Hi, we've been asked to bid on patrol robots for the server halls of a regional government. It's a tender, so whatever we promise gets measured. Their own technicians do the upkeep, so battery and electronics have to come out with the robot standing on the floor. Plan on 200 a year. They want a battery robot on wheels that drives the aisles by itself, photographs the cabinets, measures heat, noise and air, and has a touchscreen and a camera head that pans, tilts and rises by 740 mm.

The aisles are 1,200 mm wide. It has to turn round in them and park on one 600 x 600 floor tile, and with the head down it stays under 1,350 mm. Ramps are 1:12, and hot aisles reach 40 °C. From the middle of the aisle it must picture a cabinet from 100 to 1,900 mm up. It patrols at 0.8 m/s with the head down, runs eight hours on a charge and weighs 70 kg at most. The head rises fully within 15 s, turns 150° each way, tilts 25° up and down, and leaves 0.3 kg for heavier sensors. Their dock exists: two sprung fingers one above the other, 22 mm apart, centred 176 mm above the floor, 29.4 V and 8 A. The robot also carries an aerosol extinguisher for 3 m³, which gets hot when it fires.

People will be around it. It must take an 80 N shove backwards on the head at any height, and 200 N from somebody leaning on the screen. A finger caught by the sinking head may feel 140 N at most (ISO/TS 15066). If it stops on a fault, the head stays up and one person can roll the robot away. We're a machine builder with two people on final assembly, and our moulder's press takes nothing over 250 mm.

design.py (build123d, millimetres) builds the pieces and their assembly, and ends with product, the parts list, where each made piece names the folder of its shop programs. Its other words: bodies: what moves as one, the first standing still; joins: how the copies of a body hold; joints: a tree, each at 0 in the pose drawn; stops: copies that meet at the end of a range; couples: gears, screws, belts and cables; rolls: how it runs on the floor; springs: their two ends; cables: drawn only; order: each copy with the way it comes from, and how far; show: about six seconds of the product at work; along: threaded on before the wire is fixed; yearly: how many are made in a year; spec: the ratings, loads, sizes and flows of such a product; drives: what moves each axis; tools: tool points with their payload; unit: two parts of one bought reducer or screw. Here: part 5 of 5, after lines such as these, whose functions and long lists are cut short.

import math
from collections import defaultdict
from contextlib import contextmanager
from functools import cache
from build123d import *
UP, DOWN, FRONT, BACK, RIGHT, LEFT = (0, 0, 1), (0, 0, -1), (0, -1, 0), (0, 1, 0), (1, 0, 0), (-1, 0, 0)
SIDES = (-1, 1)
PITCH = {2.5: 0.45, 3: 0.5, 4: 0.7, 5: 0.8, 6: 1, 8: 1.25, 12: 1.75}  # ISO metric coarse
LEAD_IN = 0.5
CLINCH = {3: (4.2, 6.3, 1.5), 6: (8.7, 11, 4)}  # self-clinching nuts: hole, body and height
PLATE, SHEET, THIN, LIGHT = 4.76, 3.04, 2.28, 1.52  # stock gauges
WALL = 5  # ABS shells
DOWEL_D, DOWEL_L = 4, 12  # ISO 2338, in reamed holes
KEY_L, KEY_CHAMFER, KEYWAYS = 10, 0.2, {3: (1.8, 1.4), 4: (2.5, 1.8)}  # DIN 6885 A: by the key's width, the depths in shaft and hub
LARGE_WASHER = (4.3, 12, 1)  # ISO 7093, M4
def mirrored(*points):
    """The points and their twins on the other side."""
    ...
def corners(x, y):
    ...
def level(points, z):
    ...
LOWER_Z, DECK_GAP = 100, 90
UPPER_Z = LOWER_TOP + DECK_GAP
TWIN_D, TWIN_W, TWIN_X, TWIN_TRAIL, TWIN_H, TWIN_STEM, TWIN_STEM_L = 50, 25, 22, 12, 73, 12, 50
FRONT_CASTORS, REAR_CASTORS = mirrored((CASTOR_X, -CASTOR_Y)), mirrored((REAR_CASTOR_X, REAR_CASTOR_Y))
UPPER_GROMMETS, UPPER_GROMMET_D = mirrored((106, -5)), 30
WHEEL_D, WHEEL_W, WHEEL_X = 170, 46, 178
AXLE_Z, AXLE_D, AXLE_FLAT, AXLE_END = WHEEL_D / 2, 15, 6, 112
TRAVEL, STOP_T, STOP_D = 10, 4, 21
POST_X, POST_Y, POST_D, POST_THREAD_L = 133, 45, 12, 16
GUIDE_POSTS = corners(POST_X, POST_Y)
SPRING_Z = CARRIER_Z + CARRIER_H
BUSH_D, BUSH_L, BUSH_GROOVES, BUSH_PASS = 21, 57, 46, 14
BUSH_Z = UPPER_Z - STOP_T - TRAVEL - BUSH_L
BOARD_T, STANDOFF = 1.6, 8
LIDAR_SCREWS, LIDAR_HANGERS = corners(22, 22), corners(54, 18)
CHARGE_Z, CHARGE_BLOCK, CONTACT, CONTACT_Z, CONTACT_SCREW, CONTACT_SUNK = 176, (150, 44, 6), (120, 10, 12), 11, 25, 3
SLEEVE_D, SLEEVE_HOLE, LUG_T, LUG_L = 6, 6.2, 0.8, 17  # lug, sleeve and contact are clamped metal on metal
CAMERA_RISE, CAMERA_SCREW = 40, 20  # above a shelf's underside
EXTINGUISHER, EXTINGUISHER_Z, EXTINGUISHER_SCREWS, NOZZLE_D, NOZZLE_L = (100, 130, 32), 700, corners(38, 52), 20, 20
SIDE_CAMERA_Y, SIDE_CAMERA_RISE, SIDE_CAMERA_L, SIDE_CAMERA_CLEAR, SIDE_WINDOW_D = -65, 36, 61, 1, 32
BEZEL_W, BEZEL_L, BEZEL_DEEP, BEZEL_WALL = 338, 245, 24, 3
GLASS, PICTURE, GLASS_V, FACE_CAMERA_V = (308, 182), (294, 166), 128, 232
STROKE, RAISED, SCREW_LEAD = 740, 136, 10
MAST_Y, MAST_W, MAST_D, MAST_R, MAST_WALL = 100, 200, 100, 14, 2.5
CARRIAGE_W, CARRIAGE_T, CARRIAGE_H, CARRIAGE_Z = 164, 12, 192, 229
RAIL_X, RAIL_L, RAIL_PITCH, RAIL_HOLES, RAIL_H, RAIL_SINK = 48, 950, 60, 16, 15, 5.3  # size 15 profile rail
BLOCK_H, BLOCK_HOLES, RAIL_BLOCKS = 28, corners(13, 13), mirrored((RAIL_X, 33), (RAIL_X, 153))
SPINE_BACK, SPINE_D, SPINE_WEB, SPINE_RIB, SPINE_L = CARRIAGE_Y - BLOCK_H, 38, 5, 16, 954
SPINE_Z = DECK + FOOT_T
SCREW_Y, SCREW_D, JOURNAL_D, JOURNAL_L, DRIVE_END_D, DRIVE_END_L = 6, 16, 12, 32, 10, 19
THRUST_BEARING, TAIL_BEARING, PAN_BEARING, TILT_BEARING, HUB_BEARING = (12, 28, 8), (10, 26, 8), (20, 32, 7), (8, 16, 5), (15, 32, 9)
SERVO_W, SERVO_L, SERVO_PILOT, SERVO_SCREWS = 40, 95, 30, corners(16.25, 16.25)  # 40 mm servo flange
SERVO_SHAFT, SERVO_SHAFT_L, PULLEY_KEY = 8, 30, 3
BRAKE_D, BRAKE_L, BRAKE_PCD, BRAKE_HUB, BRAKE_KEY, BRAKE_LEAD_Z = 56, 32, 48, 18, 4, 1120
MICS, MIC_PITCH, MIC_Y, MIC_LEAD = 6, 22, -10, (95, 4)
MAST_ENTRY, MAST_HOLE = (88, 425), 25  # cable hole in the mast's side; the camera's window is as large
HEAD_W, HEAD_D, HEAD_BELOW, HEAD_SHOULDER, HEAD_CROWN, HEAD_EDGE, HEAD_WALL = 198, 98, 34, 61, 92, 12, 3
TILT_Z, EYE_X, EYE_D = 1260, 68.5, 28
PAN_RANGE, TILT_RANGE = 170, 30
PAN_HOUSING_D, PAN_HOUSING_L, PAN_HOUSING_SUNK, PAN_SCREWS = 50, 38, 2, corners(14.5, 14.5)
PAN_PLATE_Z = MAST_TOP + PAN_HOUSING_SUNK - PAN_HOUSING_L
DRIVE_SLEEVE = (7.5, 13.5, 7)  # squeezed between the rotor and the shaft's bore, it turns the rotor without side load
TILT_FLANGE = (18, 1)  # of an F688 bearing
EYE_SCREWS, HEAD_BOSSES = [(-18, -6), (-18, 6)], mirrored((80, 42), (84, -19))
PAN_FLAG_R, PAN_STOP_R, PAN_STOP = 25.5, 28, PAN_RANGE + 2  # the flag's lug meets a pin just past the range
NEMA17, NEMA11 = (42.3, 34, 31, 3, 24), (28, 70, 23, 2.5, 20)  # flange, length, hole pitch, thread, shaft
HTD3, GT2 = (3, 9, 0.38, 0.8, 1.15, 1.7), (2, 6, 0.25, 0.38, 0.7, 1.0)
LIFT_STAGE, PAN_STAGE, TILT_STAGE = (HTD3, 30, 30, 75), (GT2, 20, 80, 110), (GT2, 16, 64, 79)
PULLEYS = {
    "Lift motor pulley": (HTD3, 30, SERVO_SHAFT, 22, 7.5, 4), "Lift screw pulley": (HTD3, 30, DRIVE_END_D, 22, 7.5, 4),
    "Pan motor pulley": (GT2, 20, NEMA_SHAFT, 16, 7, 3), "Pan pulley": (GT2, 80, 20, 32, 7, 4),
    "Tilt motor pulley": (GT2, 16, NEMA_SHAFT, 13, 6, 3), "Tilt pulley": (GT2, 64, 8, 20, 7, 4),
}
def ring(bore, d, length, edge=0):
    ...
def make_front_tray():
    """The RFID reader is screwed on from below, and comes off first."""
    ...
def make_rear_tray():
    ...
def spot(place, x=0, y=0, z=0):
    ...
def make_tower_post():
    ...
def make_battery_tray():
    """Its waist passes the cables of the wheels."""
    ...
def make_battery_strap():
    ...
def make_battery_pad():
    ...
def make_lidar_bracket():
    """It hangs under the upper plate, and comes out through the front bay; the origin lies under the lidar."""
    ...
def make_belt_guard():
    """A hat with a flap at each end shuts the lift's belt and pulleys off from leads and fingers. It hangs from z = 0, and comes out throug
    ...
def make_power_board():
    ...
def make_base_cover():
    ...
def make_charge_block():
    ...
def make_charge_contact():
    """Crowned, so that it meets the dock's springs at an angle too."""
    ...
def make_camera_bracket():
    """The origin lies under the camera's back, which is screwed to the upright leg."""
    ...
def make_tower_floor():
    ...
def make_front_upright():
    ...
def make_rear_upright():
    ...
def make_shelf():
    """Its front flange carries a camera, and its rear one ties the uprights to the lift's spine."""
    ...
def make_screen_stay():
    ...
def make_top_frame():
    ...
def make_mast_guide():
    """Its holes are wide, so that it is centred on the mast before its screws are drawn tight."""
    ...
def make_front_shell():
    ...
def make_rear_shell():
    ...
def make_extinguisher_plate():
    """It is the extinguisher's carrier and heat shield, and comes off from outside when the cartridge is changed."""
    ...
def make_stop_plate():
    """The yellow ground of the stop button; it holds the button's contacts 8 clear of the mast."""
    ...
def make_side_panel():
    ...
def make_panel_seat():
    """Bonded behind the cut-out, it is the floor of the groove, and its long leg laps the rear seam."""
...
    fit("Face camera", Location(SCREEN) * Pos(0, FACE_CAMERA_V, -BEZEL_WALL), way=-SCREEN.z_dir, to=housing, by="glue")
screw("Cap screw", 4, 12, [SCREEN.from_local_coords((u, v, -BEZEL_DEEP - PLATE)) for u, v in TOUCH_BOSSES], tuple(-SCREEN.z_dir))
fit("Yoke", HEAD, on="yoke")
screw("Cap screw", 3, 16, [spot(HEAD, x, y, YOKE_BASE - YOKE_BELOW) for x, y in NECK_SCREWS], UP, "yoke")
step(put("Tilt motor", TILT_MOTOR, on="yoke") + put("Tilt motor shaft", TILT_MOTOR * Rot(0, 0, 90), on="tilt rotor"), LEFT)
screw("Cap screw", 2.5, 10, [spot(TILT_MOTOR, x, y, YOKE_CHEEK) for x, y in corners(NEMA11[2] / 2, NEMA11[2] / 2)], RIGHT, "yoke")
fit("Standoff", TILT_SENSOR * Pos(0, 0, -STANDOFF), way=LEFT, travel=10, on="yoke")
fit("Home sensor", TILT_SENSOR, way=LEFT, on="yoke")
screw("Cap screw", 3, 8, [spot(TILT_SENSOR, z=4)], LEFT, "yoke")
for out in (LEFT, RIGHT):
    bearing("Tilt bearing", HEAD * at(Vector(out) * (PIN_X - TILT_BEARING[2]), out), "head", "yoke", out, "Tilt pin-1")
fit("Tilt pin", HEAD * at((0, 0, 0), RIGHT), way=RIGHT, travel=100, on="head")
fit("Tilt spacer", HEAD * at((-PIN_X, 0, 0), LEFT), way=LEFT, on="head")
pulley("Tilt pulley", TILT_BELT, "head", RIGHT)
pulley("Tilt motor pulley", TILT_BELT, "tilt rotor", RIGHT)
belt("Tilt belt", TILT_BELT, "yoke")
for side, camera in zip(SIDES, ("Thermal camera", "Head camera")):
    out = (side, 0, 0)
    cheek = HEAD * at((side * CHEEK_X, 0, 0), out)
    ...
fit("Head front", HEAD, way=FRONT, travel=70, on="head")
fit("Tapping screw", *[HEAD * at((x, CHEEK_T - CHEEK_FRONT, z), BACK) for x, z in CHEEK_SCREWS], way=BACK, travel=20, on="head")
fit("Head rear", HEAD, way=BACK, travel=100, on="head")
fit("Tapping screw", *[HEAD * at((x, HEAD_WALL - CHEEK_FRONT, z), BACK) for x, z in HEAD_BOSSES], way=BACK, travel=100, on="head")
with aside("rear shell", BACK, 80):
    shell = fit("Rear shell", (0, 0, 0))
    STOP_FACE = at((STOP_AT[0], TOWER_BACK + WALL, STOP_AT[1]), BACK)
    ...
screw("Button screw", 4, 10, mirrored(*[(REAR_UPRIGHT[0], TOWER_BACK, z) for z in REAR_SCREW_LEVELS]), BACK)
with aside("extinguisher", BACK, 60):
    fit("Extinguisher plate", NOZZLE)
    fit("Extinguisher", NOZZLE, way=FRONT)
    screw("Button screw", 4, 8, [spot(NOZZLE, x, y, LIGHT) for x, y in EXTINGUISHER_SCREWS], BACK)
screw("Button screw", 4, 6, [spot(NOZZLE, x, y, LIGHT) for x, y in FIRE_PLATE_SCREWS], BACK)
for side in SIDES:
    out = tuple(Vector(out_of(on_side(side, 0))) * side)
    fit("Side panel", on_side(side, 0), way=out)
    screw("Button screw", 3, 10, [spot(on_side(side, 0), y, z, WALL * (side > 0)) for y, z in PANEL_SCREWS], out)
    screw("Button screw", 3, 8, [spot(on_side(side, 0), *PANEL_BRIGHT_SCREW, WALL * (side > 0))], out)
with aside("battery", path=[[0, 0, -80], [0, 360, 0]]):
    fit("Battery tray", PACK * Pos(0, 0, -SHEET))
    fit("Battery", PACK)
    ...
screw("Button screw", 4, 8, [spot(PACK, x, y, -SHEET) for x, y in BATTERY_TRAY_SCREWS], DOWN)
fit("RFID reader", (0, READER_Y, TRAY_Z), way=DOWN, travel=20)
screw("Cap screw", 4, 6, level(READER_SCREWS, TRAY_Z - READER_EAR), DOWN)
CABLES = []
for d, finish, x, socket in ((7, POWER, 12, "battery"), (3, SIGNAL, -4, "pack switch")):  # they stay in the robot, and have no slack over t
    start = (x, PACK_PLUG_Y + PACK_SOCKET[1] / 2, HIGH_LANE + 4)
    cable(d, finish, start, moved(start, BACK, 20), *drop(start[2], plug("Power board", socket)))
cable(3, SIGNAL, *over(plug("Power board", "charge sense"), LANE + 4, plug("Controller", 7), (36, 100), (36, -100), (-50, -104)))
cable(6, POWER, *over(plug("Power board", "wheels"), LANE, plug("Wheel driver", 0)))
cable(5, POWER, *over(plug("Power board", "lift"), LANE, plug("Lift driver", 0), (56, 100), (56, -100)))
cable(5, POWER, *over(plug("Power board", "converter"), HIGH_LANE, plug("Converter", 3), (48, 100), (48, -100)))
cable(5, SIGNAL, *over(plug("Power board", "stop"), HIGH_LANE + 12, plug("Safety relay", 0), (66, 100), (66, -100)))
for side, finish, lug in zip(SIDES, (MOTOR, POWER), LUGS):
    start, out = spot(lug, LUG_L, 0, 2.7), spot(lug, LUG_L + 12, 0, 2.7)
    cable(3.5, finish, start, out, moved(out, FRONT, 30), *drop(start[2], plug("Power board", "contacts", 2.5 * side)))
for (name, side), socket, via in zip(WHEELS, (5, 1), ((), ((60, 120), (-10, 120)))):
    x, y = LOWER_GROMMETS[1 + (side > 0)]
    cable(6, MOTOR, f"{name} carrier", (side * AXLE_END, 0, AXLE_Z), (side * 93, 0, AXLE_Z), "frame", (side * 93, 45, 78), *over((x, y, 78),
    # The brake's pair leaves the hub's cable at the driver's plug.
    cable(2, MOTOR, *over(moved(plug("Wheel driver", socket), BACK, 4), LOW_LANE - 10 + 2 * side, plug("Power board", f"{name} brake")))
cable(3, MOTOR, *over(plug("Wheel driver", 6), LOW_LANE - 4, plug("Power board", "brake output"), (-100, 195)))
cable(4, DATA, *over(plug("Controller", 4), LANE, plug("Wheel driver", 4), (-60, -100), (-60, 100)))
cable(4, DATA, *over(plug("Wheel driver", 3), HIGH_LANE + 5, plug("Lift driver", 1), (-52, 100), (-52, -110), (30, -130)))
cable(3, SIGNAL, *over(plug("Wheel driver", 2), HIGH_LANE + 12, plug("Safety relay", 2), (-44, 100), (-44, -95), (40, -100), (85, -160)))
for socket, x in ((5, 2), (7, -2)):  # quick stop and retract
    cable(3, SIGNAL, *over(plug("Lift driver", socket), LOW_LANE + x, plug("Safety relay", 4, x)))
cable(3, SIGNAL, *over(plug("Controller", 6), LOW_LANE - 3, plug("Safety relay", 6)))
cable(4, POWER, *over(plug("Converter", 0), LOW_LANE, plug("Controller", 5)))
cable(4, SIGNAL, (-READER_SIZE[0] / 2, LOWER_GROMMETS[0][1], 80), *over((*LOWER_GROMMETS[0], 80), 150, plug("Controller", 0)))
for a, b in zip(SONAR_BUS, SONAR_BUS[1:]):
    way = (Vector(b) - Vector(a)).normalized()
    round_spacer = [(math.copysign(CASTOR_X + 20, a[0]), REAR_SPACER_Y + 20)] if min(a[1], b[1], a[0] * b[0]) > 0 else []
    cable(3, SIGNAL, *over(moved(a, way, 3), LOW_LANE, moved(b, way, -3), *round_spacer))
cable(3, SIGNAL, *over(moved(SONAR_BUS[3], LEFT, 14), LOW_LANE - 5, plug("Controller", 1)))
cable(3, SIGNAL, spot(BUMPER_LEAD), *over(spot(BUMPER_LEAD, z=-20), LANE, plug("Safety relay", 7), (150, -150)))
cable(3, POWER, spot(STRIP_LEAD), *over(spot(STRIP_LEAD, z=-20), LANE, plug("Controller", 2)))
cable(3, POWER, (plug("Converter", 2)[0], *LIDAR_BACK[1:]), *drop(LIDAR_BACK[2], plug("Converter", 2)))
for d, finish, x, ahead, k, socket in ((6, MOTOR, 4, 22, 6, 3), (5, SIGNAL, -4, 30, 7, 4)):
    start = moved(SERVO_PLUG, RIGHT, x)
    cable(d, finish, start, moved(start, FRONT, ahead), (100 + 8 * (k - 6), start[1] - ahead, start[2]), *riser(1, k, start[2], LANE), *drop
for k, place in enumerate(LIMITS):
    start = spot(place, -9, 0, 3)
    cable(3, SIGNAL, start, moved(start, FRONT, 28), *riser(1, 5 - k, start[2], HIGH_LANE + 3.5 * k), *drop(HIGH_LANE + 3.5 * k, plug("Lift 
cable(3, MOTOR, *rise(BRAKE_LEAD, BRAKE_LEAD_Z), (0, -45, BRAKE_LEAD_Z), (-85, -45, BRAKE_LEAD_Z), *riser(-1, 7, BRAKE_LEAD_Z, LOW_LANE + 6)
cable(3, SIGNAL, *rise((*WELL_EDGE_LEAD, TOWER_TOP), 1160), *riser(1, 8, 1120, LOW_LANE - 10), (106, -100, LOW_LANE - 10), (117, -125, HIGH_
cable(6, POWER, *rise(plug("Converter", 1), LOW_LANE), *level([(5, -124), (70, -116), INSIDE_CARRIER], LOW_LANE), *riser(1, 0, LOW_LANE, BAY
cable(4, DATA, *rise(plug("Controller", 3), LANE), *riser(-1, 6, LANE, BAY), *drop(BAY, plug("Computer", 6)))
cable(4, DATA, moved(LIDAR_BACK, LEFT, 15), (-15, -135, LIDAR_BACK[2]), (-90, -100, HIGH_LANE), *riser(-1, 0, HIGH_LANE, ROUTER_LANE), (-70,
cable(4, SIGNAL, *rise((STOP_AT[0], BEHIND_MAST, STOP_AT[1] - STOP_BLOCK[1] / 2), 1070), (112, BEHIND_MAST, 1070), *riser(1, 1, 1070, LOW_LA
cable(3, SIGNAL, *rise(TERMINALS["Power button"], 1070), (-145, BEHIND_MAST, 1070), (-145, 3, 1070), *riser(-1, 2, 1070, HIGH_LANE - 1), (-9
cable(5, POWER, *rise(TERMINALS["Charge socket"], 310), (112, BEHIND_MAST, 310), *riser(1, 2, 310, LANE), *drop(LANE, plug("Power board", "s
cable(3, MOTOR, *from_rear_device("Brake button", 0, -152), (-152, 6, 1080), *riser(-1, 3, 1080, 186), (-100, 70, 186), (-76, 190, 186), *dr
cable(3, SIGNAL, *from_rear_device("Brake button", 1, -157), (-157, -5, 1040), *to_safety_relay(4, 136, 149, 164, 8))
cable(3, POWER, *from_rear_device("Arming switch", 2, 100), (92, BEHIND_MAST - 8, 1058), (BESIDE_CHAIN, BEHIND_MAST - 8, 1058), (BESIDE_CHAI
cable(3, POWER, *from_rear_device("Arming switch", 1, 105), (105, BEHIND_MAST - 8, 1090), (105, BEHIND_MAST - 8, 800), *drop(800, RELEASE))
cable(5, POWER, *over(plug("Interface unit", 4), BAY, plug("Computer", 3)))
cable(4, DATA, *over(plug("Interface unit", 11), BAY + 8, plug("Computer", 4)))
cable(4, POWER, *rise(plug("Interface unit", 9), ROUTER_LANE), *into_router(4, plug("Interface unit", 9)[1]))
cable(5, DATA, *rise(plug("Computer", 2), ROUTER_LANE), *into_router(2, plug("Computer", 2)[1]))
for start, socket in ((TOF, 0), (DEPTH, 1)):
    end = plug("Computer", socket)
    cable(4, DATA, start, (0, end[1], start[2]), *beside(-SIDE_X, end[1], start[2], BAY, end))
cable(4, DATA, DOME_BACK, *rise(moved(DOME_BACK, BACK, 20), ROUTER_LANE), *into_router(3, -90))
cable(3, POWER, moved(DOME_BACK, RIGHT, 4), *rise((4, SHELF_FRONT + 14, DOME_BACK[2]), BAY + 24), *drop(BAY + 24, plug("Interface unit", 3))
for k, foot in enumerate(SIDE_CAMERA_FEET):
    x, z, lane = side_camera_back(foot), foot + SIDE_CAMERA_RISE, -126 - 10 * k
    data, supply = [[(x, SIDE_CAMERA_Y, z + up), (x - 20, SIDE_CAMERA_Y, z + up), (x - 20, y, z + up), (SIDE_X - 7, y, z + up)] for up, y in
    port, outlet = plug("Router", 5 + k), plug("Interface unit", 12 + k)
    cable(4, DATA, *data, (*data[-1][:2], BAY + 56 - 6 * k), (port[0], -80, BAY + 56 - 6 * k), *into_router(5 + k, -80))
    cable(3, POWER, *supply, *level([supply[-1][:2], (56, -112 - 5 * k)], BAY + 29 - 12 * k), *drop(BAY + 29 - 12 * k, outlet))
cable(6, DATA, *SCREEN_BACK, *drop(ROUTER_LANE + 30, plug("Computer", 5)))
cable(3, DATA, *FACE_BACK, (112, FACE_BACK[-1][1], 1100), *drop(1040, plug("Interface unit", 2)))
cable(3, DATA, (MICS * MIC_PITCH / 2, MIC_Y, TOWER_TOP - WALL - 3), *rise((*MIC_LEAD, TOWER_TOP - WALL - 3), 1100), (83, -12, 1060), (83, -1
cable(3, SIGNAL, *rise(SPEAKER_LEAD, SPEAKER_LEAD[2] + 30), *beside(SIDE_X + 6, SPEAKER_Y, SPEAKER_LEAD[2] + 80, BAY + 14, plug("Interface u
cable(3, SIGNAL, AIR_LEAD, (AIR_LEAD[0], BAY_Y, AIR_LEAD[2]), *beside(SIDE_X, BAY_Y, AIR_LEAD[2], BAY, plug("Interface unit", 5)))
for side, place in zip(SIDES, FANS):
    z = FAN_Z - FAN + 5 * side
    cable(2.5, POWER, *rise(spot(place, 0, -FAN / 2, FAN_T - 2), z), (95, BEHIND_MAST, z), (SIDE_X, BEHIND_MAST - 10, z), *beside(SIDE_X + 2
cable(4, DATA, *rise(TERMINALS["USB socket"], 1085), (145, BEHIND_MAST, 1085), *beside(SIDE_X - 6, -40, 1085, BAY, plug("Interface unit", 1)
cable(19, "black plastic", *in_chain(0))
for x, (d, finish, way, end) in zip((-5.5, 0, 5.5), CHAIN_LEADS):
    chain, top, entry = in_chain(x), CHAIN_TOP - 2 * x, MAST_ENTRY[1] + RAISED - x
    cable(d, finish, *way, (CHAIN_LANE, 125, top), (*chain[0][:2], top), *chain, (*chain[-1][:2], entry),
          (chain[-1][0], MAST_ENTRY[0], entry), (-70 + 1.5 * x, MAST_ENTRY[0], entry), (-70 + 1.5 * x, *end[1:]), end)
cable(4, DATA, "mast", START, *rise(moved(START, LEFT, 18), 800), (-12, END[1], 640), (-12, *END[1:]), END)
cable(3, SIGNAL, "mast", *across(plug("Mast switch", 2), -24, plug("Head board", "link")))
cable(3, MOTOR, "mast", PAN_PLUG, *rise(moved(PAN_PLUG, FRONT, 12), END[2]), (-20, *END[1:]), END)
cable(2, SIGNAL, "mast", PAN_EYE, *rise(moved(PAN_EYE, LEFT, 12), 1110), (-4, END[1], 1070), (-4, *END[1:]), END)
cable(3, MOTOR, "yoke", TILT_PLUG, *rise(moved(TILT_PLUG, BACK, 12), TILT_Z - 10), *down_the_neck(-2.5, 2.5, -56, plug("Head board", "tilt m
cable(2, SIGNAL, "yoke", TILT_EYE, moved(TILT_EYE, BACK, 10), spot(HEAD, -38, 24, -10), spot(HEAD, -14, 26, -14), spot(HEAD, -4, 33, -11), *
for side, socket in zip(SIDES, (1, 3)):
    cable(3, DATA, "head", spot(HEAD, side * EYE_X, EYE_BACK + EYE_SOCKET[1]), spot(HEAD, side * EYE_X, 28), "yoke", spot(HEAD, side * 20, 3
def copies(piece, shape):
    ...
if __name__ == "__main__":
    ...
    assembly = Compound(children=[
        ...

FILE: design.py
        *copies("Large grommet", make_grommet(UPPER_GROMMET_D, 24, SHEET)),  # Large grommet
        *copies("Tower post", make_tower_post()),  # Tower post
        *copies("Belt guard", make_belt_guard()),  # Belt guard
        *copies("Battery socket", make_battery_socket()),  # Battery socket
        *copies("Base cover", make_base_cover()),  # Base cover
        *copies("Bumper", make_bumper()),  # Bumper
        *copies("Light strip", make_light_strip()),  # Light strip
        *copies("Sonar", make_sonar()),  # Sonar
        *copies("Charge block", make_charge_block()),  # Charge block
        *copies("Charge contact", make_charge_contact()),  # Charge contact
        *copies("Contact sleeve", ring(4.3, SLEEVE_D, WALL + CHARGE_BLOCK[2] - CONTACT_SUNK)),  # Contact sleeve
        *copies("Lug", make_lug()),  # Lug
        *copies("Washer", ring(4.3, 9, LUG_T)),  # Washer
        *copies("Tower floor", make_tower_floor()),  # Tower floor
        *copies("Front upright", make_front_upright()),  # Front upright
        *copies("Rear upright", make_rear_upright()),  # Rear upright
        *copies("Slot nut", make_slot_nut()),  # Slot nut
        *copies("Spine", make_spine()),  # Spine
        *copies("Dowel", make_dowel()),  # Dowel
        *copies("Rail", make_rail()),  # Rail
        *copies("Rail block", make_rail_block()),  # Rail block
        *copies("Ball screw", make_ball_screw()),  # Ball screw
        *copies("Ball nut", make_ball_nut()),  # Ball nut
        *copies("Nut housing", make_nut_housing()),  # Nut housing
        *copies("Carriage", make_carriage()),  # Carriage
        *copies("Lift foot", make_lift_foot()),  # Lift foot
        *copies("Thrust bearing inner ring", make_bearing_ring(THRUST_BEARING, False)),  # Thrust bearing inner ring
        *copies("Thrust bearing outer ring", make_bearing_ring(THRUST_BEARING, True)),  # Thrust bearing outer ring
        *copies("Bearing cover", make_bearing_cover()),  # Bearing cover
        *copies("Buffer", make_buffer()),  # Buffer
        *copies("Screw spacer", make_screw_spacer()),  # Screw spacer
        *copies("Lock nut", make_lock_nut()),  # Lock nut

        *copies("Lift head", make_lift_head()),  # Lift head
        *copies("Lift brake", make_lift_brake()),  # Lift brake
        *copies("Lift brake rotor", make_brake_rotor()),  # Lift brake rotor
        *copies("Brake key", make_key(BRAKE_KEY)),  # Brake key
        *copies("Tail bearing inner ring", make_bearing_ring(TAIL_BEARING, False)),  # Tail bearing inner ring
        *copies("Tail bearing outer ring", make_bearing_ring(TAIL_BEARING, True)),  # Tail bearing outer ring
        *copies("Circlip", make_circlip()),  # Circlip
        *copies("Lift motor", make_servo()),  # Lift motor
        *copies("Lift motor shaft", make_servo_shaft()),  # Lift motor shaft
        *copies("Pulley key", make_key(PULLEY_KEY)),  # Pulley key
        *copies("Large washer", ring(*LARGE_WASHER)),  # Large washer
        *copies("Lift motor pulley", make_pulley("Lift motor pulley")),  # Lift motor pulley
        *copies("Lift screw pulley", make_pulley("Lift screw pulley")),  # Lift screw pulley
        *copies("Lift belt", make_belt(LIFT_STAGE)),  # Lift belt
        *copies("Limit sensor", make_limit_sensor()),  # Limit sensor
        *copies("Mast", make_mast()),  # Mast
        *copies("Mast grommet", make_grommet(MAST_HOLE, 19, MAST_WALL)),  # Mast grommet
        *copies("Camera window", make_camera_window(MAST_HOLE)),  # Camera window
        *copies("Side window", make_camera_window(SIDE_WINDOW_D)),  # Side window
        *copies("Chain plate", make_chain_plate()),  # Chain plate
        *copies("Pan housing", make_pan_housing()),  # Pan housing
        *copies("Pan bearing inner ring", make_bearing_ring(PAN_BEARING, False)),  # Pan bearing inner ring
        *copies("Pan bearing outer ring", make_bearing_ring(PAN_BEARING, True)),  # Pan bearing outer ring
        *copies("Pan plate", make_pan_plate()),  # Pan plate
        *copies("Pan motor", make_stepper(NEMA17, 4.5)),  # Pan motor
        *copies("Pan motor shaft", make_stepper_shaft(NEMA17)),  # Pan motor shaft
        *copies("Home sensor", make_home_sensor()),  # Home sensor
        *copies("Mast cap", make_mast_cap()),  # Mast cap
        *copies("Pan shaft", make_pan_shaft()),  # Pan shaft
        *copies("Pan spacer", make_pan_spacer()),  # Pan spacer
        *copies("Pan flag", make_pan_flag()),  # Pan flag
        *copies("Pan sensor", make_pan_sensor()),  # Pan sensor
        *copies("Pan pulley", make_pulley("Pan pulley")),  # Pan pulley
        *copies("Pan motor pulley", make_pulley("Pan motor pulley")),  # Pan motor pulley
        *copies("Pan belt", make_belt(PAN_STAGE)),  # Pan belt
        *copies("Camera bar", make_camera_bar()),  # Camera bar
        *copies("Clinch nut M3", make_clinch_nut(3)),  # Clinch nut M3
        *copies("Industrial camera", make_industrial_camera()),  # Industrial camera
        *copies("Camera bracket", make_camera_bracket()),  # Camera bracket
        *copies("Slip ring bracket", make_slip_ring_bracket()),  # Slip ring bracket
        *copies("Slip ring", make_slip_ring()),  # Slip ring
        *copies("Slip ring rotor", make_slip_ring_rotor()),  # Slip ring rotor
        *copies("Drive sleeve", ring(*DRIVE_SLEEVE, LEAD_IN)),  # Drive sleeve
        *copies("Mast switch", make_case("Mast switch")),  # Mast switch
        *copies("Standoff", make_standoff()),  # Standoff
        *copies("Head board", make_head_board()),  # Head board
        *copies("Shelf", make_shelf()),  # Shelf
        *copies("ToF camera", make_tof_camera()),  # ToF camera
        *copies("Computer", make_case("Computer")),  # Computer
        *copies("Air sensor", make_air_sensor()),  # Air sensor
        *copies("Depth camera", make_depth_camera()),  # Depth camera
        *copies("Router", make_case("Router")),  # Router
        *copies("Interface unit", make_case("Interface unit")),  # Interface unit
        *copies("Dome camera", make_dome_camera()),  # Dome camera
        *copies("Dome lens", make_dome_lens()),  # Dome lens
        *copies("Extinguisher", make_extinguisher()),  # Extinguisher
        *copies("Extinguisher plate", make_extinguisher_plate()),  # Extinguisher plate
        *copies("Screen stay", make_screen_stay()),  # Screen stay
        *copies("Top frame", make_top_frame()),  # Top frame
        *copies("Chain end", make_chain_end()),  # Chain end
        *copies("Front shell", make_front_shell()),  # Front shell
        *copies("Pill seat", make_pill_seat()),  # Pill seat
        *copies("Pill panel", make_pill_panel()),  # Pill panel
        *copies("Speaker", make_speaker()),  # Speaker
        *copies("Shell block", make_shell_block()),  # Shell block
        *copies("Shell foot", make_shell_foot()),  # Shell foot
        *copies("Clamp strip", make_clamp_strip()),  # Clamp strip
        *copies("Long insert", make_insert(4, 8)),  # Long insert
        *copies("Panel seat", make_panel_seat()),  # Panel seat
        *copies("Short insert", make_insert(3, 4)),  # Short insert
        *copies("Mast guide", make_mast_guide()),  # Mast guide
        *copies("Top cap", make_top_cap()),  # Top cap
        *copies("Microphones", slab(MICS * MIC_PITCH, 14, 6)),  # Microphones
        *copies("Well edge", make_well_edge()),  # Well edge
        *copies("Blanking plug", make_blanking_plug()),  # Blanking plug
        *copies("Screen housing", make_screen_housing()),  # Screen housing
        *copies("Touchscreen", make_touchscreen()),  # Touchscreen
        *copies("Display", slab(*PICTURE, 2)),  # Display
        *copies("Face camera", make_face_camera()),  # Face camera
        *copies("Rear shell", make_rear_shell()),  # Rear shell
        *copies("Stop plate", make_stop_plate()),  # Stop plate
        *copies("Stop button", make_stop_button()),  # Stop button
        *copies("Stop head", make_stop_head()),  # Stop head
        *copies("Stop nut", ring(22, 29, 6)),  # Stop nut
        *copies("Stop contacts", make_stop_contacts()),  # Stop contacts
        *copies("Fan frame", make_fan_frame()),  # Fan frame
        *copies("Fan rotor", make_fan_rotor()),  # Fan rotor
        *copies("Fan nut", make_nylon_nut(4, 7, 3.2, 5)),  # Fan nut
        *copies("Power button", make_panel_device(3)),  # Power button
        *copies("USB socket", make_panel_device(4, 16)),  # USB socket
        *copies("Charge socket", make_panel_device(6, 17)),  # Charge socket
        *copies("Brake button", make_panel_device(5)),  # Brake button
        *copies("Arming switch", make_key_switch()),  # Arming switch
        *copies("Panel nut", make_nut(22, 26, 4)),  # Panel nut
        *copies("Side panel", make_side_panel()),  # Side panel
        *copies("Yoke", make_yoke()),  # Yoke
        *copies("Tilt motor", make_stepper(NEMA11, 2.5)),  # Tilt motor
        *copies("Tilt motor shaft", make_stepper_shaft(NEMA11)),  # Tilt motor shaft
        *copies("Tilt bearing inner ring", make_bearing_ring(TILT_BEARING, False)),  # Tilt bearing inner ring
        *copies("Tilt bearing outer ring", make_flanged_ring(TILT_BEARING, TILT_FLANGE)),  # Tilt bearing outer ring
        *copies("Tilt pin", make_tilt_pin()),  # Tilt pin
        *copies("Tilt spacer", make_tilt_spacer()),  # Tilt spacer
        *copies("Tilt pulley", make_pulley("Tilt pulley")),  # Tilt pulley
        *copies("Tilt motor pulley", make_pulley("Tilt motor pulley")),  # Tilt motor pulley
        *copies("Tilt belt", make_belt(TILT_STAGE)),  # Tilt belt
        *copies("Head cheek", make_head_cheek()),  # Head cheek
        *copies("Thermal camera", make_eye_camera()),  # Thermal camera
        *copies("Head camera", make_eye_camera()),  # Head camera
        *copies("Head front", make_head_front()),  # Head front
        *copies("Tapping screw", make_tapping_screw(2.9, 16)),  # Tapping screw
        *copies("Head rear", make_head_rear()),  # Head rear
        *copies("Lidar bracket", make_lidar_bracket()),  # Lidar bracket
        *copies("Lidar", make_lidar()),  # Lidar
        *copies("Lidar hood", make_lidar_hood()),  # Lidar hood
        *copies("Front tray", make_front_tray()),  # Front tray
        *copies("RFID reader", make_reader()),  # RFID reader
        *copies("Controller", make_case("Controller")),  # Controller
        *copies("Converter", make_case("Converter")),  # Converter
        *copies("Lift driver", make_case("Lift driver")),  # Lift driver
        *copies("Safety relay", make_case("Safety relay")),  # Safety relay
        *copies("Rear tray", make_rear_tray()),  # Rear tray
        *copies("Wheel driver", make_case("Wheel driver")),  # Wheel driver
        *copies("Power board", make_power_board()),  # Power board
        *copies("Battery tray", make_battery_tray()),  # Battery tray
        *copies("Battery", make_battery()),  # Battery
        *copies("Battery strap", make_battery_strap()),  # Battery strap
        *copies("Battery pad", make_battery_pad()),  # Battery pad
        *copies("Button screw M3x6", make_button_screw(3, 6)),  # Button screw M3x6
        *copies("Button screw M3x8", make_button_screw(3, 8)),  # Button screw M3x8
        *copies("Button screw M3x10", make_button_screw(3, 10)),  # Button screw M3x10
        *copies("Button screw M4x6", make_button_screw(4, 6)),  # Button screw M4x6
        *copies("Button screw M4x8", make_button_screw(4, 8)),  # Button screw M4x8
        *copies("Button screw M4x10", make_button_screw(4, 10)),  # Button screw M4x10
        *copies("Button screw M4x35", make_button_screw(4, 35)),  # Button screw M4x35
        *copies("Button screw M5x16", make_button_screw(5, 16)),  # Button screw M5x16
        *copies("Cap screw M2.5x10", make_cap_screw(2.5, 10)),  # Cap screw M2.5x10
        *copies("Cap screw M3x4", make_cap_screw(3, 4)),  # Cap screw M3x4
        *copies("Cap screw M3x5", make_cap_screw(3, 5)),  # Cap screw M3x5
        *copies("Cap screw M3x6", make_cap_screw(3, 6)),  # Cap screw M3x6
        *copies("Cap screw M3x8", make_cap_screw(3, 8)),  # Cap screw M3x8
        *copies("Cap screw M3x10", make_cap_screw(3, 10)),  # Cap screw M3x10
        *copies("Cap screw M3x12", make_cap_screw(3, 12)),  # Cap screw M3x12
        *copies("Cap screw M3x16", make_cap_screw(3, 16)),  # Cap screw M3x16
        *copies("Cap screw M3x40", make_cap_screw(3, 40)),  # Cap screw M3x40
        *copies("Cap screw M4x6", make_cap_screw(4, 6)),  # Cap screw M4x6
        *copies("Cap screw M4x8", make_cap_screw(4, 8)),  # Cap screw M4x8
        *copies("Cap screw M4x10", make_cap_screw(4, 10)),  # Cap screw M4x10
        *copies("Cap screw M4x12", make_cap_screw(4, 12)),  # Cap screw M4x12
        *copies("Cap screw M4x14", make_cap_screw(4, 14)),  # Cap screw M4x14
        *copies("Cap screw M4x20", make_cap_screw(4, 20)),  # Cap screw M4x20
        *copies("Cap screw M4x25", make_cap_screw(4, 25)),  # Cap screw M4x25
        *copies("Cap screw M4x30", make_cap_screw(4, 30)),  # Cap screw M4x30
        *copies("Cap screw M5x12", make_cap_screw(5, 12)),  # Cap screw M5x12
        *copies("Cap screw M5x16", make_cap_screw(5, 16)),  # Cap screw M5x16
        *copies("Cap screw M5x20", make_cap_screw(5, 20)),  # Cap screw M5x20
        *copies("Cap screw M6x16", make_cap_screw(6, 16)),  # Cap screw M6x16
        *copies("Cap screw M6x20", make_cap_screw(6, 20)),  # Cap screw M6x20
        *copies("Cap screw M6x25", make_cap_screw(6, 25)),  # Cap screw M6x25
        *copies("Cap screw M6x30", make_cap_screw(6, 30)),  # Cap screw M6x30
        *copies("Cap screw M8x16", make_cap_screw(8, 16)),  # Cap screw M8x16
        *copies("Set screw M3x4", make_set_screw(3, 4)),  # Set screw M3x4
        *copies("Set screw M3x6", make_set_screw(3, 6)),  # Set screw M3x6
        *copies("Set screw M4x4", make_set_screw(4, 4)),  # Set screw M4x4
        *copies("Set screw M4x5", make_set_screw(4, 5)),  # Set screw M4x5
        *copies("Set screw M4x6", make_set_screw(4, 6)),  # Set screw M4x6
        *copies("Set screw M4x10", make_set_screw(4, 10)),  # Set screw M4x10
        *copies("Sunk screw M3x12", make_sunk_screw(3, 12)),  # Sunk screw M3x12
        *copies("Sunk screw M3x20", make_sunk_screw(3, 20)),  # Sunk screw M3x20
        *copies("Sunk screw M4x16", make_sunk_screw(4, 16)),  # Sunk screw M4x16
        *copies("Sunk screw M5x16", make_sunk_screw(5, 16)),  # Sunk screw M5x16
    ])


def made(material, finish, **more):
    return {"material": material, "finish": finish, **more}


def bought(name, material, finish, grams, *threads, **more):
    return {"bought": name, "material": material, "finish": finish, "grams": grams, **({"threads": [t for group in threads for t in group]} if threads else {}), **more}


def thread(d, points, way, depth, male=False, pitch=None):
    return [{"male": male, "d": d, "pitch": pitch or PITCH[d], "from": list(p), "to": list(Vector(p) + Vector(way) * depth)} for p in points]


ORIGIN = [(0, 0, 0)]
STEEL, ALUMINIUM, EXTRUDED = "mild steel S235", "aluminium 6061-T6", "aluminium 6063-T6"
WHITE, BLACK, GREY = "#f2f2f2 paint", "#16171b paint", "#343944 paint"
MADE = {
    **{name: made(STEEL, BLACK) for name in ("Lower plate", "Front tray", "Rear tray", "Battery tray", "Upper plate", "Tower floor", "Top frame", "Lidar bracket")},
    **{name: made(STEEL, "zinc steel") for name in ("Battery strap", "Shelf", "Screen stay", "Chain plate", "Tower post")},
    **{name: made(ALUMINIUM, "aluminium") for name in ("Spacer", "Wheel carrier", "Axle cap", "Lift foot", "Bearing cover", "Lift head", "Carriage", "Nut housing", "Pan housing", "Pan spacer", "Yoke", "Head cheek")},
    **{name: made(EXTRUDED, "aluminium") for name in ("Front upright", "Rear upright", "Spine")},
    **{name: made("aluminium 5052-H32", "aluminium") for name in ("Camera bar", "Pan plate", "Pan flag")},
    **{name: made("ABS", WHITE) for name in ("Front shell", "Rear shell", "Side panel", "Top cap", "Head front", "Head rear")},
    **{name: made("ABS", "#3a3c40 plastic") for name in ("Panel seat", "Pill seat", "Shell block")},
    **{name: made("stainless steel 303", "stainless steel") for name in ("Screw spacer", "Tilt pin")},
    **{name: made("acetal (POM)", "black plastic") for name in ("Charge block", "Mast guide")},
    **{name: made("FR4", "green") for name in ("Power board", "Head board")},
    "Guide post": made("steel C45", "ground steel"),
    "Wheel spring": made("spring steel", "blackened steel"),
    "Stop ring": made("rubber NR", "black rubber"),
    "Battery pad": made("foam", "black foam"),
    "Base cover": made("ABS", GREY),
    "Stop plate": made("ABS", "yellow plastic"),
    "Charge contact": made("brass C360", "nickel"),
    "Pill panel": made("acrylic", "#0c0c0e plastic"),
    "Screen housing": made("ABS", BLACK),
    "Mast": made(EXTRUDED, WHITE),
    "Mast cap": made(ALUMINIUM, WHITE),
    "Pan shaft": made(ALUMINIUM, "aluminium"),
    "Shell foot": made("ABS", "#3a3c40 plastic"),
    "Tilt spacer": made("stainless steel 303", "stainless steel"),
    "Clamp strip": made(STEEL, "zinc steel"),
    **{name: made("aluminium 5052-H32", "aluminium") for name in ("Belt guard", "Camera bracket", "Slip ring bracket")},
    "Extinguisher plate": made(STEEL, "zinc steel"),
    **{name: made(STEEL, "zinc steel") for name in ("Castor riser", "Counterweight")},
}
HUB = "brushless servo hub motor 170 x 46, 24 V 150 W, 5 N m rated, 12 N m peak, Hall sensors, 1024-line encoder and spring-applied brake 4 N m, 24 V 10 W"
CASTOR = "swivel castor, top plate 77 x 67 for M6, 75 x 25 rubber, 60 kg"
TWIN_CASTOR = "twin-wheel swivel castor for driverless vehicles, stem M12 x 50, 73 high, trail 12, two wheels 50 x 25 rubber, 80 kg"
RAIL = "profile rail 15, 950 long, with two wiper-sealed carriages, 11.4 kN"
BALL_SCREW = "ball screw and nut 16 x 10, thread 934 long, 10.8 kN"
SERVO_NAME = "brushless servo motor 40 x 95, 24 V 100 W, 0.32 N m rated, 0.95 N m peak, with encoder and keyed shaft"
BRAKE_NAME = "spring-applied brake 56 x 32 with flange, 1 N m, bore 12 with keyway, 24 V 9 W"
PAN_NAME, TILT_NAME = "stepper motor NEMA 17, 42 x 34, D-shaft 5, 0.26 N m, 1.3 A", "stepper motor NEMA 11, 28 x 70, D-shaft 5, 0.12 N m, 0.67 A, with spring-applied brake 0.08 N m, 24 V 2 W"
LIDAR, DOME = "laser scanner 270 degrees, 15 Hz, 25 m, 12 V 4 W", "network dome camera 1920 x 1080, 12 V 3 W"
SLIP_NAME = "capsule slip ring 22 x 40 with flange, 24 ways of 2 A, two of its groups for 100 Mbit Ethernet with power, leads with keyed plugs"
TOUCH, FAN_NAME = "open-frame touchscreen 13.3 inch, 1920 x 1080, 12 V 8 W", "axial fan 80 x 80 x 25, 12 V 1 W"
STOP = "emergency stop button 22 mm, 40 mm head, twist release, 2 NC, 24 V 3 A"
BARREL = thread(22, ORIGIN, DOWN, 16, True, 1)
CAMERA_THREADS = thread(3, mirrored((CAMERA_SCREW, 0, 0)), UP, 8)
EYE_THREADS = [thread(3, [(side * EYE_SIDE, y, z) for y, z in EYE_SCREWS], (-side, 0, 0), 5) for side in SIDES]
BOUGHT = {
    **{name: {"bought": standard} for name, standard in SCREWS.items()},
    "Button screw M3x8": {"bought": "ISO7380 M3x8", "finish": "zinc steel"},
    "Button screw M3x10": {"bought": "ISO7380 M3x10", "finish": WHITE},
    "Tapping screw": {"bought": "TAPPING 2.9x16"},
    "Fan nut": {"bought": "ISO10511 M4"},
    "Castor nut": {"bought": "ISO10511 M6"},
    "Rear castor nut": {"bought": f"ISO10511 M{TWIN_STEM}"},
    "Washer": {"bought": "ISO7089 M4"},
    "Large washer": bought("large or penny washer ISO7093 M4, 12 x 1, zinc steel", "steel", "zinc steel", 0.8),
    "Dowel": {"bought": f"ISO2338 {DOWEL_D}x{DOWEL_L}"},
    **{name: bought(f"parallel key DIN6885 A {width} x {width} x {KEY_L}, steel C45", "steel C45", "bright steel", grams) for name, width, grams in (("Pulley key", PULLEY_KEY, 0.66), ("Brake key", BRAKE_KEY, 1.15))},
    "Lock nut": bought("bearing lock nut M12 x 1, 19 square x 8, with brass-tipped locking screw", "steel", "blackened steel", 15, thread(JOURNAL_D, ORIGIN, UP, 8, pitch=1)),
    "Contact sleeve": bought("brass spacer sleeve 4.3 x 6 x 8", "brass", "nickel", 0.9),
    "Lug": bought("crimp ring terminal M4, 2.5 mm2", "tinned copper", "tin", 1.2),
    **{f"Clinch nut M{d}": {"bought": f"CLINCH M{d}"} for d in CLINCH},
    "Long insert": {"bought": "INSERT M4x8"},
    "Short insert": {"bought": "INSERT M3x4"},
    **{f"{name} {part} ring": {"bought": f"BEARING {number}"} for name, number in (("Tail bearing", 6000), ("Pan bearing", 6804)) for part in ("inner", "outer")},
    **{f"Thrust bearing {part} ring": bought("angular contact ball bearing 7001, 12 x 28 x 8, sealed", "bearing steel", "ground steel", grams) for part, grams in (("inner", 7), ("outer", 14))},
    **{f"Tilt bearing {part} ring": bought("flanged ball bearing F688, 8 x 16 x 5, shielded", "bearing steel", "ground steel", grams) for part, grams in (("inner", 1.5), ("outer", 4))},
    "Panel nut": bought("thin lock nut M22 x 1", "brass", "nickel", 7, thread(22, ORIGIN, UP, 4, pitch=1)),
    "Slot nut": bought("slot nut M4 with sprung ball, 15 long, for 20 x 20 profile, groove 6", "steel", "zinc steel", 3.6, thread(4, [(0, 0, 1.2)], DOWN, 4.6)),
    "Standoff": bought("brass board pillar, 8 high, M3 stud and M3 socket", "brass", "brass", 1.7, thread(3, ORIGIN, DOWN, 6, True), thread(3, [(0, 0, STANDOFF)], DOWN, 6)),
    "Circlip": bought("external circlip DIN 471, 10 x 1", "spring steel", "blackened steel", 0.4, flexible=True),
    "Buffer": bought("rubber bump stop 12 x 10 with an M4 stud", "rubber", "black rubber", 3, thread(4, ORIGIN, DOWN, 8, True)),
    "Small grommet": bought("rubber grommet 20 x 12, 5 mm panel", "rubber", "black rubber", 2),
    "Large grommet": bought("rubber grommet 30 x 24, 3 mm panel", "rubber", "black rubber", 4),
    "Mast grommet": bought("rubber grommet 25 x 19, 2.5 mm panel", "rubber", "black rubber", 3),
    "Camera window": bought("coated glass window 25 x 2", "glass", "clear", 2.4),
    "Side window": bought("coated glass window 32 x 2", "glass", "clear", 4),
    "Blanking plug": bought("rubber blanking plug for an 8 hole, 5 mm panel", "rubber", "#e6e6e6 rubber", 0.6),
    "Slip ring": bought(SLIP_NAME, "PBT", "black plastic", 32),
    "Slip ring rotor": bought(SLIP_NAME, "PBT with gold-plated rings", "black plastic", 6),
    "Drive sleeve": bought("silicone tube 7.5 x 13.5, 7 long", "silicone", "light grey rubber", 0.8),
    "Battery socket": bought("floating drawer connector, socket, 2 x 35 A and 4 signal contacts, 60 V", "PBT", "black plastic", 35),
    "Post bush": bought("linear ball bush 12 x 21 x 57, long, 657 N", "bearing steel", "ground steel", 80),
    "Castor plate": bought(CASTOR, "zinc steel", "blackened steel", 153),
    "Castor fork": bought(CASTOR, "zinc steel", "blackened steel", 194),
    "Castor wheel": bought(CASTOR, "rubber", "#38363a rubber", 92),
    "Rear castor stem": bought(TWIN_CASTOR, "zinc steel", "blackened steel", 138, thread(TWIN_STEM, ORIGIN, UP, TWIN_STEM_L, True)),
    "Rear castor fork": bought(TWIN_CASTOR, "zinc steel", "blackened steel", 258),
    "Rear castor wheel": bought(TWIN_CASTOR, "rubber", "#38363a rubber", 51),
    "Hub axle": bought(HUB, "steel", "blackened steel", 95),
    "Hub stator": bought(HUB, "laminated steel with copper windings", "copper", 1350),
    "Hub sensor board": bought(HUB, "FR4", "green plastic", 25),
    "Hub bearing inner ring": bought(HUB, "bearing steel", "ground steel", 10),
    "Hub bearing outer ring": bought(HUB, "bearing steel", "ground steel", 20),
    "Hub shell": bought(HUB, "die-cast aluminium with a steel ring", BLACK, 780),
    "Hub cover": bought(HUB, "die-cast aluminium", BLACK, 135),
    "Hub brake": bought(HUB, "steel with a copper coil", "blackened steel", 380),
    "Hub brake disc": bought(HUB, "friction lining on aluminium", "dark grey plastic", 45),
    "Hub magnets": bought(HUB, "neodymium", "nickel", 175),
    "Tyre": bought(HUB, "rubber", "black rubber", 430),
    "Rail": bought(RAIL, "bearing steel", "ground steel", 1380),
    "Rail block": bought(RAIL, "bearing steel", "ground steel", 180, thread(4, level(BLOCK_HOLES, BLOCK_H), DOWN, 5)),
    "Ball screw": bought(BALL_SCREW, "bearing steel", "bright steel", 1420, thread(JOURNAL_D, [(0, 0, -JOURNAL_L)], UP, 12, True, 1), thread(4, [(0, 0, SCREW_END)], UP, 8)),
    "Ball nut": bought(BALL_SCREW, "bearing steel", "grey steel", 241),
    "Lift motor": bought(SERVO_NAME, "aluminium", BLACK, 520, thread(4, level(SERVO_SCREWS, 0), DOWN, 8)),
    "Lift motor shaft": bought(SERVO_NAME, "steel", "ground steel", 48, thread(4, [(0, 0, SERVO_SHAFT_L)], DOWN, 8)),
    "Lift brake": bought(BRAKE_NAME, "steel with a copper coil", "blackened steel", 350),
    "Lift brake rotor": bought(BRAKE_NAME, "friction lining on steel", "grey steel", 40),
    "Pan motor": bought(PAN_NAME, "laminated steel", BLACK, 212, thread(3, level(corners(NEMA17[2] / 2, NEMA17[2] / 2), 0), DOWN, 4.5)),
    "Pan motor shaft": bought(PAN_NAME, "stainless steel 303", "ground steel", 8),
    "Tilt motor": bought(TILT_NAME, "laminated steel", BLACK, 255, thread(2.5, level(corners(NEMA11[2] / 2, NEMA11[2] / 2), 0), DOWN, 2.5)),
    "Tilt motor shaft": bought(TILT_NAME, "stainless steel 303", "ground steel", 13),
    **{name: bought(f"timing pulley {'HTD 3M' if profile is HTD3 else 'GT2'}, {teeth} teeth, {profile[1]} mm belt, bore {bore}{' with keyway' * (profile is HTD3)}", "aluminium 6061", "aluminium", round((teeth * profile[0]) ** 2 / 400 + 2),
                    thread(d, [(bore / 2, 0, hub / 2)], RIGHT, (hub_d - bore) / 2)) for name, (profile, teeth, bore, hub_d, hub, d) in PULLEYS.items()},
    **{name: bought(f"timing belt round-tooth {pitch} mm, {width} wide, endless, {teeth * pitch} long, {teeth} teeth", "rubber", "black rubber", pitch * width / 7, flexible=True)
       for name, ((pitch, width, *_), _, _, teeth) in (("Lift belt", LIFT_STAGE), ("Pan belt", PAN_STAGE), ("Tilt belt", TILT_STAGE))},
    "Chain end": bought("drag chain 14 x 20 inside, R58, 560 long, with strain-relief end brackets", "PA6", "black plastic", 8),
    "Battery": bought("lithium-ion battery pack 25.9 V 22 Ah, 20 A, with protection board, thermistor, 30 A fuse, switch input and drawer plug", "lithium cells", "#1f5fbf plastic", 3000),
    "Wheel driver": bought("dual servo driver for hub motors, 24 V, 2 x 15 A peak, with quick-stop input, braking current limit and brake output 2 A, CAN", "aluminium", BLACK, 430),
    "Lift driver": bought("servo driver 24 V, 15 A peak, with quick-stop and retract inputs, brake output and limit inputs, CAN", "aluminium", BLACK, 260),
    "Controller": bought("chassis controller with inertial unit and switched outputs, 12 V 2 W, CAN", "aluminium", "grey paint", 200),
    "Converter": bought("DC converter 24 V to 12 V 10 A and 5 V 3 A", "aluminium", "aluminium", 380),
    "Safety relay": bought("configurable two-channel safety relay 24 V 2 W with two edge inputs, reset and feedback inputs, five instant outputs 2 A and three timed ones", "PA6", "yellow plastic", 200),
    "Computer": bought("embedded GPU computer, 4 cores, 8 GB, 512 GB SSD, with heat sink and fan, 12 V 15 W", "aluminium", BLACK, 620),
    "Air sensor": bought("climate, gas, dust and noise sensor with adhesive gasket, 12 V 1 W", "ABS", "light grey plastic", 220),

    "Router": bought("dual-band Wi-Fi and 4G router with six ports, 12 V 4 W", "steel", "blue paint", 380),
    "Interface unit": bought("USB hub and 12 V distributor with fused, switched outputs and voice processor, 2 W", "aluminium", "grey paint", 230),
    "Speaker": bought("boxed loudspeaker 70 x 70 x 28 with adhesive gasket, 4 ohm 5 W", "ABS", "black plastic", 130),
    "Extinguisher": bought("aerosol fire extinguisher for 3 m3, electric release 24 V 1 A", "steel", "red paint", 750, thread(4, level(EXTINGUISHER_SCREWS, 0), DOWN, 8)),
    "Mast switch": bought("gigabit switch with power over Ethernet and serial port, 12 V 2 W", "aluminium", BLACK, 180),
    "RFID reader": bought("floor RFID reader with antenna, 12 V 2 W", "ABS", "black plastic", 650),
    "Lidar": bought(LIDAR, "aluminium", BLACK, 190, thread(3, level(LIDAR_SCREWS, 0), UP, 6)),
    "Lidar hood": bought(LIDAR, "PC", "#2b2b2e plastic", 60),
    "Sonar": bought("ultrasonic range sensor with two transducers, 5 V, RS-485", "ABS", "#a8a8b0 plastic", 22),
    "Bumper": bought("safety switch edge 28 x 7, with a hollow length of 28 x 25 at the rear, self-adhesive, joined to a ring, 24 V", "rubber EPDM", "#343944 rubber", 460),
    "Well edge": bought("miniature safety switch edge 4.5 x 4, self-adhesive, joined to a ring, 24 V", "TPE", "#e6e6e6 rubber", 12),
    "Light strip": bought("LED light strip 15 x 3 in opal silicone, self-adhesive, 12 V 4 W", "silicone", "#f4fbff plastic", 110),
    "Dome camera": bought(DOME, "ABS", "#141416 plastic", 230, CAMERA_THREADS),
    "Dome lens": bought(DOME, "PC", "#55565c plastic", 20),
    "Depth camera": bought("stereo depth camera, USB 5 V 2 W", "aluminium", "#241d22 paint", 110, CAMERA_THREADS),
    "ToF camera": bought("time-of-flight camera, USB 5 V 2 W", "aluminium", BLACK, 70, CAMERA_THREADS),
    "Touchscreen": bought(TOUCH, "steel", "#0c0c0e paint", 950, thread(4, level(TOUCH_BOSSES, -BEZEL_DEEP), UP, 9)),
    "Display": bought(TOUCH, "liquid crystal module", "#55565e plastic", 250),
    "Face camera": bought("USB face camera, 5 V 0.5 W", "ABS", "#77777c plastic", 8),
    "Microphones": bought("six-microphone array, USB 5 V 0.5 W", "ABS", "black plastic", 25),
    "Fan frame": bought(FAN_NAME, "PBT", "black plastic", 44),
    "Fan rotor": bought(FAN_NAME, "PBT", "dark grey plastic", 30),
    "Stop button": bought(STOP, "PA6", "black plastic", 14, thread(22, ORIGIN, DOWN, 13, True, 1.5)),
    "Stop nut": bought(STOP, "PA6", "grey plastic", 4, thread(22, ORIGIN, UP, 6, pitch=1.5)),
    "Stop contacts": bought(STOP, "PA6", "grey plastic", 28),
    "Stop head": bought(STOP, "PA6", "red plastic", 14),
    "Power button": bought("latching push switch 22 mm, 24 V 2 A", "stainless steel", "stainless steel", 35, BARREL),
    "Brake button": bought("momentary push switch 22 mm, 1 NO + 1 NC, 24 V 2 A", "stainless steel", "stainless steel", 35, BARREL),
    "Arming switch": bought("panel key switch 22 mm, 2 positions, maintained, 2 NO, 24 V 2 A", "zinc", "nickel", 45, BARREL),
    "USB socket": bought("twin USB panel socket 22 mm", "PA6", "black plastic", 20, BARREL),
    "Charge socket": bought("two-pin panel socket 22 mm, 30 V 10 A", "brass", "nickel", 35, BARREL),
    "Limit sensor": bought("flat inductive proximity sensor, 24 V", "PBT", "orange plastic", 12),
    "Pan sensor": bought("slotted photo-interrupter, 5 mm slot, 5 V", "PBT", "black plastic", 3),
    "Home sensor": bought("reflective optical sensor, range 1 to 12 mm, 5 V", "PBT", "black plastic", 2),
    "Industrial camera": bought("industrial camera 29 x 29, 4024 x 3036, with 6 mm C-mount lens, 12 V 2.5 W", "aluminium", BLACK, 150, thread(3, level(BAR_CAMERA_SCREWS, 0), UP, 6)),
    "Thermal camera": bought("network thermal camera, -20 to 150 C, 12 V 1 W", "aluminium", "#17171a paint", 45, *EYE_THREADS),
    "Head camera": bought("network camera 1600 x 1200, 12 V 1 W", "aluminium", "#17171a paint", 40, *EYE_THREADS),
}


def joint(name, kind, on, moves, point, axis, span=None, **more):
    return {"name": name, "type": kind, "on": on, "moves": moves, "at": list(point), "axis": list(axis), **({"range": list(span)} if span else {}), **more}


product = {
    "name": "Data centre inspection robot",
    "yearly": 200,
    "pieces": {**{name: {"folder": name.lower().replace(" ", "_"), **entry} for name, entry in MADE.items()}, **BOUGHT},
    "bodies": dict(BODIES),  # the fans' rotors and the stop button's head move inside their units, and stand with the frame here
    "joins": JOINS,
    # The controller turns the head only when the lift has raised it clear of the tower, and lets it sink only when both home sensors have found it square
    "joints": [
        *[joint(f"{name} suspension", "slide", "frame", f"{name} carrier", (side * POST_X, POST_Y, BUSH_Z + BUSH_L / 2), UP, (-TRAVEL, TRAVEL)) for name, side in WHEELS],
        *[joint(f"{name} wheel", "hinge", f"{name} carrier", f"{name} wheel", (side * WHEEL_X, 0, AXLE_Z), RIGHT) for name, side in WHEELS],
        joint("lift", "slide", "frame", "mast", (RAIL_X, SPINE_BACK + RAIL_H / 2, CARRIAGE_Z + RAISED + CARRIAGE_H / 2), UP, (-RAISED, STROKE - RAISED)),
        joint("lift screw", "hinge", "frame", "lift screw", (0, SCREW_Y, SPINE_Z - THRUST_BEARING[2]), UP),
        joint("lift rotor", "hinge", "frame", "lift rotor", spot(SERVO), UP),
        joint("pan", "hinge", "mast", "yoke", (0, MAST_Y, PAN_PLATE_Z + PAN_HOUSING_L / 2), UP, (-PAN_RANGE, PAN_RANGE)),
        joint("pan rotor", "hinge", "mast", "pan rotor", spot(PAN_MOTOR), UP),
        joint("tilt", "hinge", "yoke", "head", spot(HEAD), RIGHT, (-TILT_RANGE, TILT_RANGE)),
        joint("tilt rotor", "hinge", "yoke", "tilt rotor", spot(TILT_MOTOR), RIGHT),
        *[joint(f"castor swivel {k}", "hinge", "frame", f"castor fork {k}", race, UP)
          for k, race in enumerate(level(FRONT_CASTORS, LOWER_Z + CASTOR_CROWN) + level(REAR_CASTORS, TWIN_H + TWIN_PIN_Z), 1)],
        *[joint(body, "hinge", fork, body, axle, RIGHT) for body, _, fork, axle in CASTOR_WHEELS],
    ],
    "stops": [
        *[{"joint": f"{name} suspension", "at": -TRAVEL, "between": [f"Wheel carrier-{k}", f"Stop ring-{k}"]} for k, (name, _) in enumerate(WHEELS, 1)],
        *[{"joint": f"{name} suspension", "at": TRAVEL, "between": [f"Post bush-{2 * k - 1}", f"Stop ring-{len(GUIDE_POSTS) + k}"]} for k, (name, _) in enumerate(WHEELS, 1)],
        *[{"joint": "pan", "at": side * PAN_STOP, "between": ["Pan flag-1", STOP_PIN]} for side in SIDES],
    ],
    "couples": [
        {"follows": "lift screw", "drive": "lift", "ratio": -360 / SCREW_LEAD, "between": ["Ball screw-1", "Ball nut-1"], "unit": True},
        {"follows": "lift rotor", "drive": "lift screw", "between": ["Lift motor pulley-1", "Lift screw pulley-1"], "belt": "Lift belt-1"},
        {"follows": "pan rotor", "drive": "pan", "between": ["Pan motor pulley-1", "Pan pulley-1"], "belt": "Pan belt-1"},
        {"follows": "tilt rotor", "drive": "tilt", "between": ["Tilt motor pulley-1", "Tilt pulley-1"], "belt": "Tilt belt-1"},
    ],
    "springs": [{"copy": f"Wheel spring-{2 * k + n + 1}", "from": [f"{name} carrier", [side * POST_X, s * POST_Y, SPRING_Z]], "to": ["frame", [side * POST_X, s * POST_Y, UPPER_Z]]}
                for k, (name, side) in enumerate(WHEELS) for n, s in enumerate(SIDES)],
    "rolls": {"along": list(FRONT), "wheels": [[f"{name} wheel", f"Tyre-{k}"] for k, (name, _) in enumerate(WHEELS, 1)] + [[body, name] for body, name, *_ in CASTOR_WHEELS]},
    "drives": [
        # The hubs' brakes hold 94 N; a ramp of 1:12 pulls with 65. The driver brakes with no more than their 4 N m, even in a quick stop, and starts as gently:
        # 94 N and 16 of rolling pitch the robot with 56 N m at most, with the mast up, on the level and down the ramp alike; the castors bear 86.
        # Its speed is held to 1 m/s on the level with the lift up to 136, 0.5 on a ramp, 0.3 with the lift higher, and 0.1 in reverse, which serves only to dock.
        *[{"joint": f"{name} wheel", "by": [f"Hub stator-{k}", f"Hub magnets-{k}"], "rated": 5, "peak": 12, "speed": 674, "brake": True} for k, (name, _) in enumerate(WHEELS, 1)],
        # While the head's underside is within 40 of the tower's top, the lift creeps at 20 mm/s and the motor doesn't pull down. A finger that misses the switch edge
        # then meets the mast's 98 N and 32 N from the 34 kg that mast, screw and rotors amount to, at 75 N/mm: under the 140 N of ISO/TS 15066.
        {"joint": "lift", "by": ["Lift motor-1", "Lift motor shaft-1"], "rated": 170, "peak": 500, "speed": 100, "brake": True},  # 0.32 N m on a lead of 10, at 85%
        # The steppers work at half of their holding torque, through 4:1. The tilt's brake holds 0.32 N m; head and payload ask 0.19.
        {"joint": "pan", "by": ["Pan motor-1", "Pan motor shaft-1"], "rated": 0.5, "peak": 1.0, "speed": 60},
        {"joint": "tilt", "by": ["Tilt motor-1", "Tilt motor shaft-1"], "rated": 0.24, "peak": 0.45, "speed": 45, "brake": True},
    ],
    "tools": [{"on": "Head front-1", "at": [0, MAST_Y - HEAD_D / 2, TILT_Z], "payload_kg": 0.3}],  # it carries only its own sensors; this is the allowance for heavier ones
    # Supply. Battery 25.9 V, 20 A at most, with a 30 A fuse inside -> socket -> power board, which passes the power button on to the pack's switch input:
    #   20 A fuse -> 35 A relay K1 -> 35 A relay K2, or relay K3 and 22 ohm -> wheel driver (2 x 6 A from the rail; Hall and encoder leads in each hub's cable)
    #                                                                      -> 5 A fuse -> lift driver (servo, encoder, the screw's brake, two limit sensors and home sensor)
    #   hub brakes, 2 x 0.4 A <- a diode each <- the wheel driver's brake output, and a 2 A fuse ahead of the relays through the brake button
    #   2 A fuse -> safety relay -> the coils of K1, K2 and K3; the arming switch, and behind it the extinguisher;
    #                               through the drag chain, the head board (steppers at 1.3 and 0.67 A, tilt brake, home sensors)
    #   7.5 A fuse -> converter -> 12 V 10 A and 5 V 3 A -> controller (sonars, RFID reader, light strip) and interface unit
    #   10 A fuse <- a blocking diode each <- charge contacts and charge socket, 29.4 V 8 A; the controller senses both, and doesn't drive off on the cord
    # Interface unit, 12 V, with its USB uplink to the computer (screen, depth and ToF cameras): router, dome camera, both side cameras, fans, air sensor, speaker,
    #   microphones, face camera, USB socket; through the drag chain: mast switch (mast camera, link to the head board and, through the slip ring, both head cameras).
    #   The router carries only the data of lidar, dome camera and side cameras.
    # Stop button (two NC channels), bumper and the brake button's NC contact -> safety relay. At once it cuts the head board, so that the tilt's brake closes, and gives
    #   wheel driver and lift driver a wired quick stop (1 m/s in 0.8 s); after 1.5 s K1 and K2 drop, and the brakes of wheels and lift close. The computer stays on.
    #   The controller resets it when a person asks, if the mirror contacts show all three relays open: K1 and K3 charge the drivers, K2 follows 0.3 s later, and K3 drops.
    # The well's switch edge -> safety relay -> the lift driver's retract input: the mast at once rises 40, within those 1.5 s, and only then is everything stopped.
    #   While the edge stays pressed, a reset allows raising alone. Without power the screw is wound by hand through the top cap.
    # While the brake button is held, both hub brakes are open, whatever has tripped, and the robot is wheeled away with about 20 N. The controller shuts everything
    #   else down at 10% of the pack, which leaves enough for that; the charge socket feeds the button too.
    # The extinguisher fires only when its key is turned to armed, and after the speaker has warned for 30 s with nobody in the rear sonars' range.
    # The lift driver also closes the screw's brake when the mast's weight goes off the motor, as with a broken belt.
    "cables": CABLES,
    "order": ORDER,
    "show": [
        {"move": {"roll": 500}, "seconds": 1.5},
        {"move": {"lift": STROKE - RAISED}, "seconds": 2},
        {"move": {"pan": 90, "tilt": 25}, "seconds": 1},
        {"move": {"pan": -90, "tilt": -20}, "seconds": 1.5},
        {"move": {"pan": 0, "tilt": 0}, "seconds": 0.8},
        {"move": {"lift": -RAISED}, "seconds": 2},
        {"move": {"lift": 0, "roll": 0}, "seconds": 1.2},
    ],
    # The watts are the mean of a busy hour. Controller and interface unit switch off what is idle, and the open brakes are held at a quarter of their power, so a shift
    # takes 64 W, or 8 h from 90% of the pack: at 12 V, 34.5 W that stay on and 8.3 for screen, cameras, fans and strip, through a converter of 92%; at 24 V, 17.2 W.
    "spec": {"size": [515, 554, TILT_Z + HEAD_CROWN], "grams": 70000, "volts": 25.9, "watts": 70, "run_hours": 8,
             "loads": [{"on": "Head front-1", "newtons": 80, "way": list(BACK)},  # a hard push, at any height of the lift
                       {"on": "Touchscreen-1", "newtons": 200, "way": list(DOWN)}]},  # someone leans on the screen
}
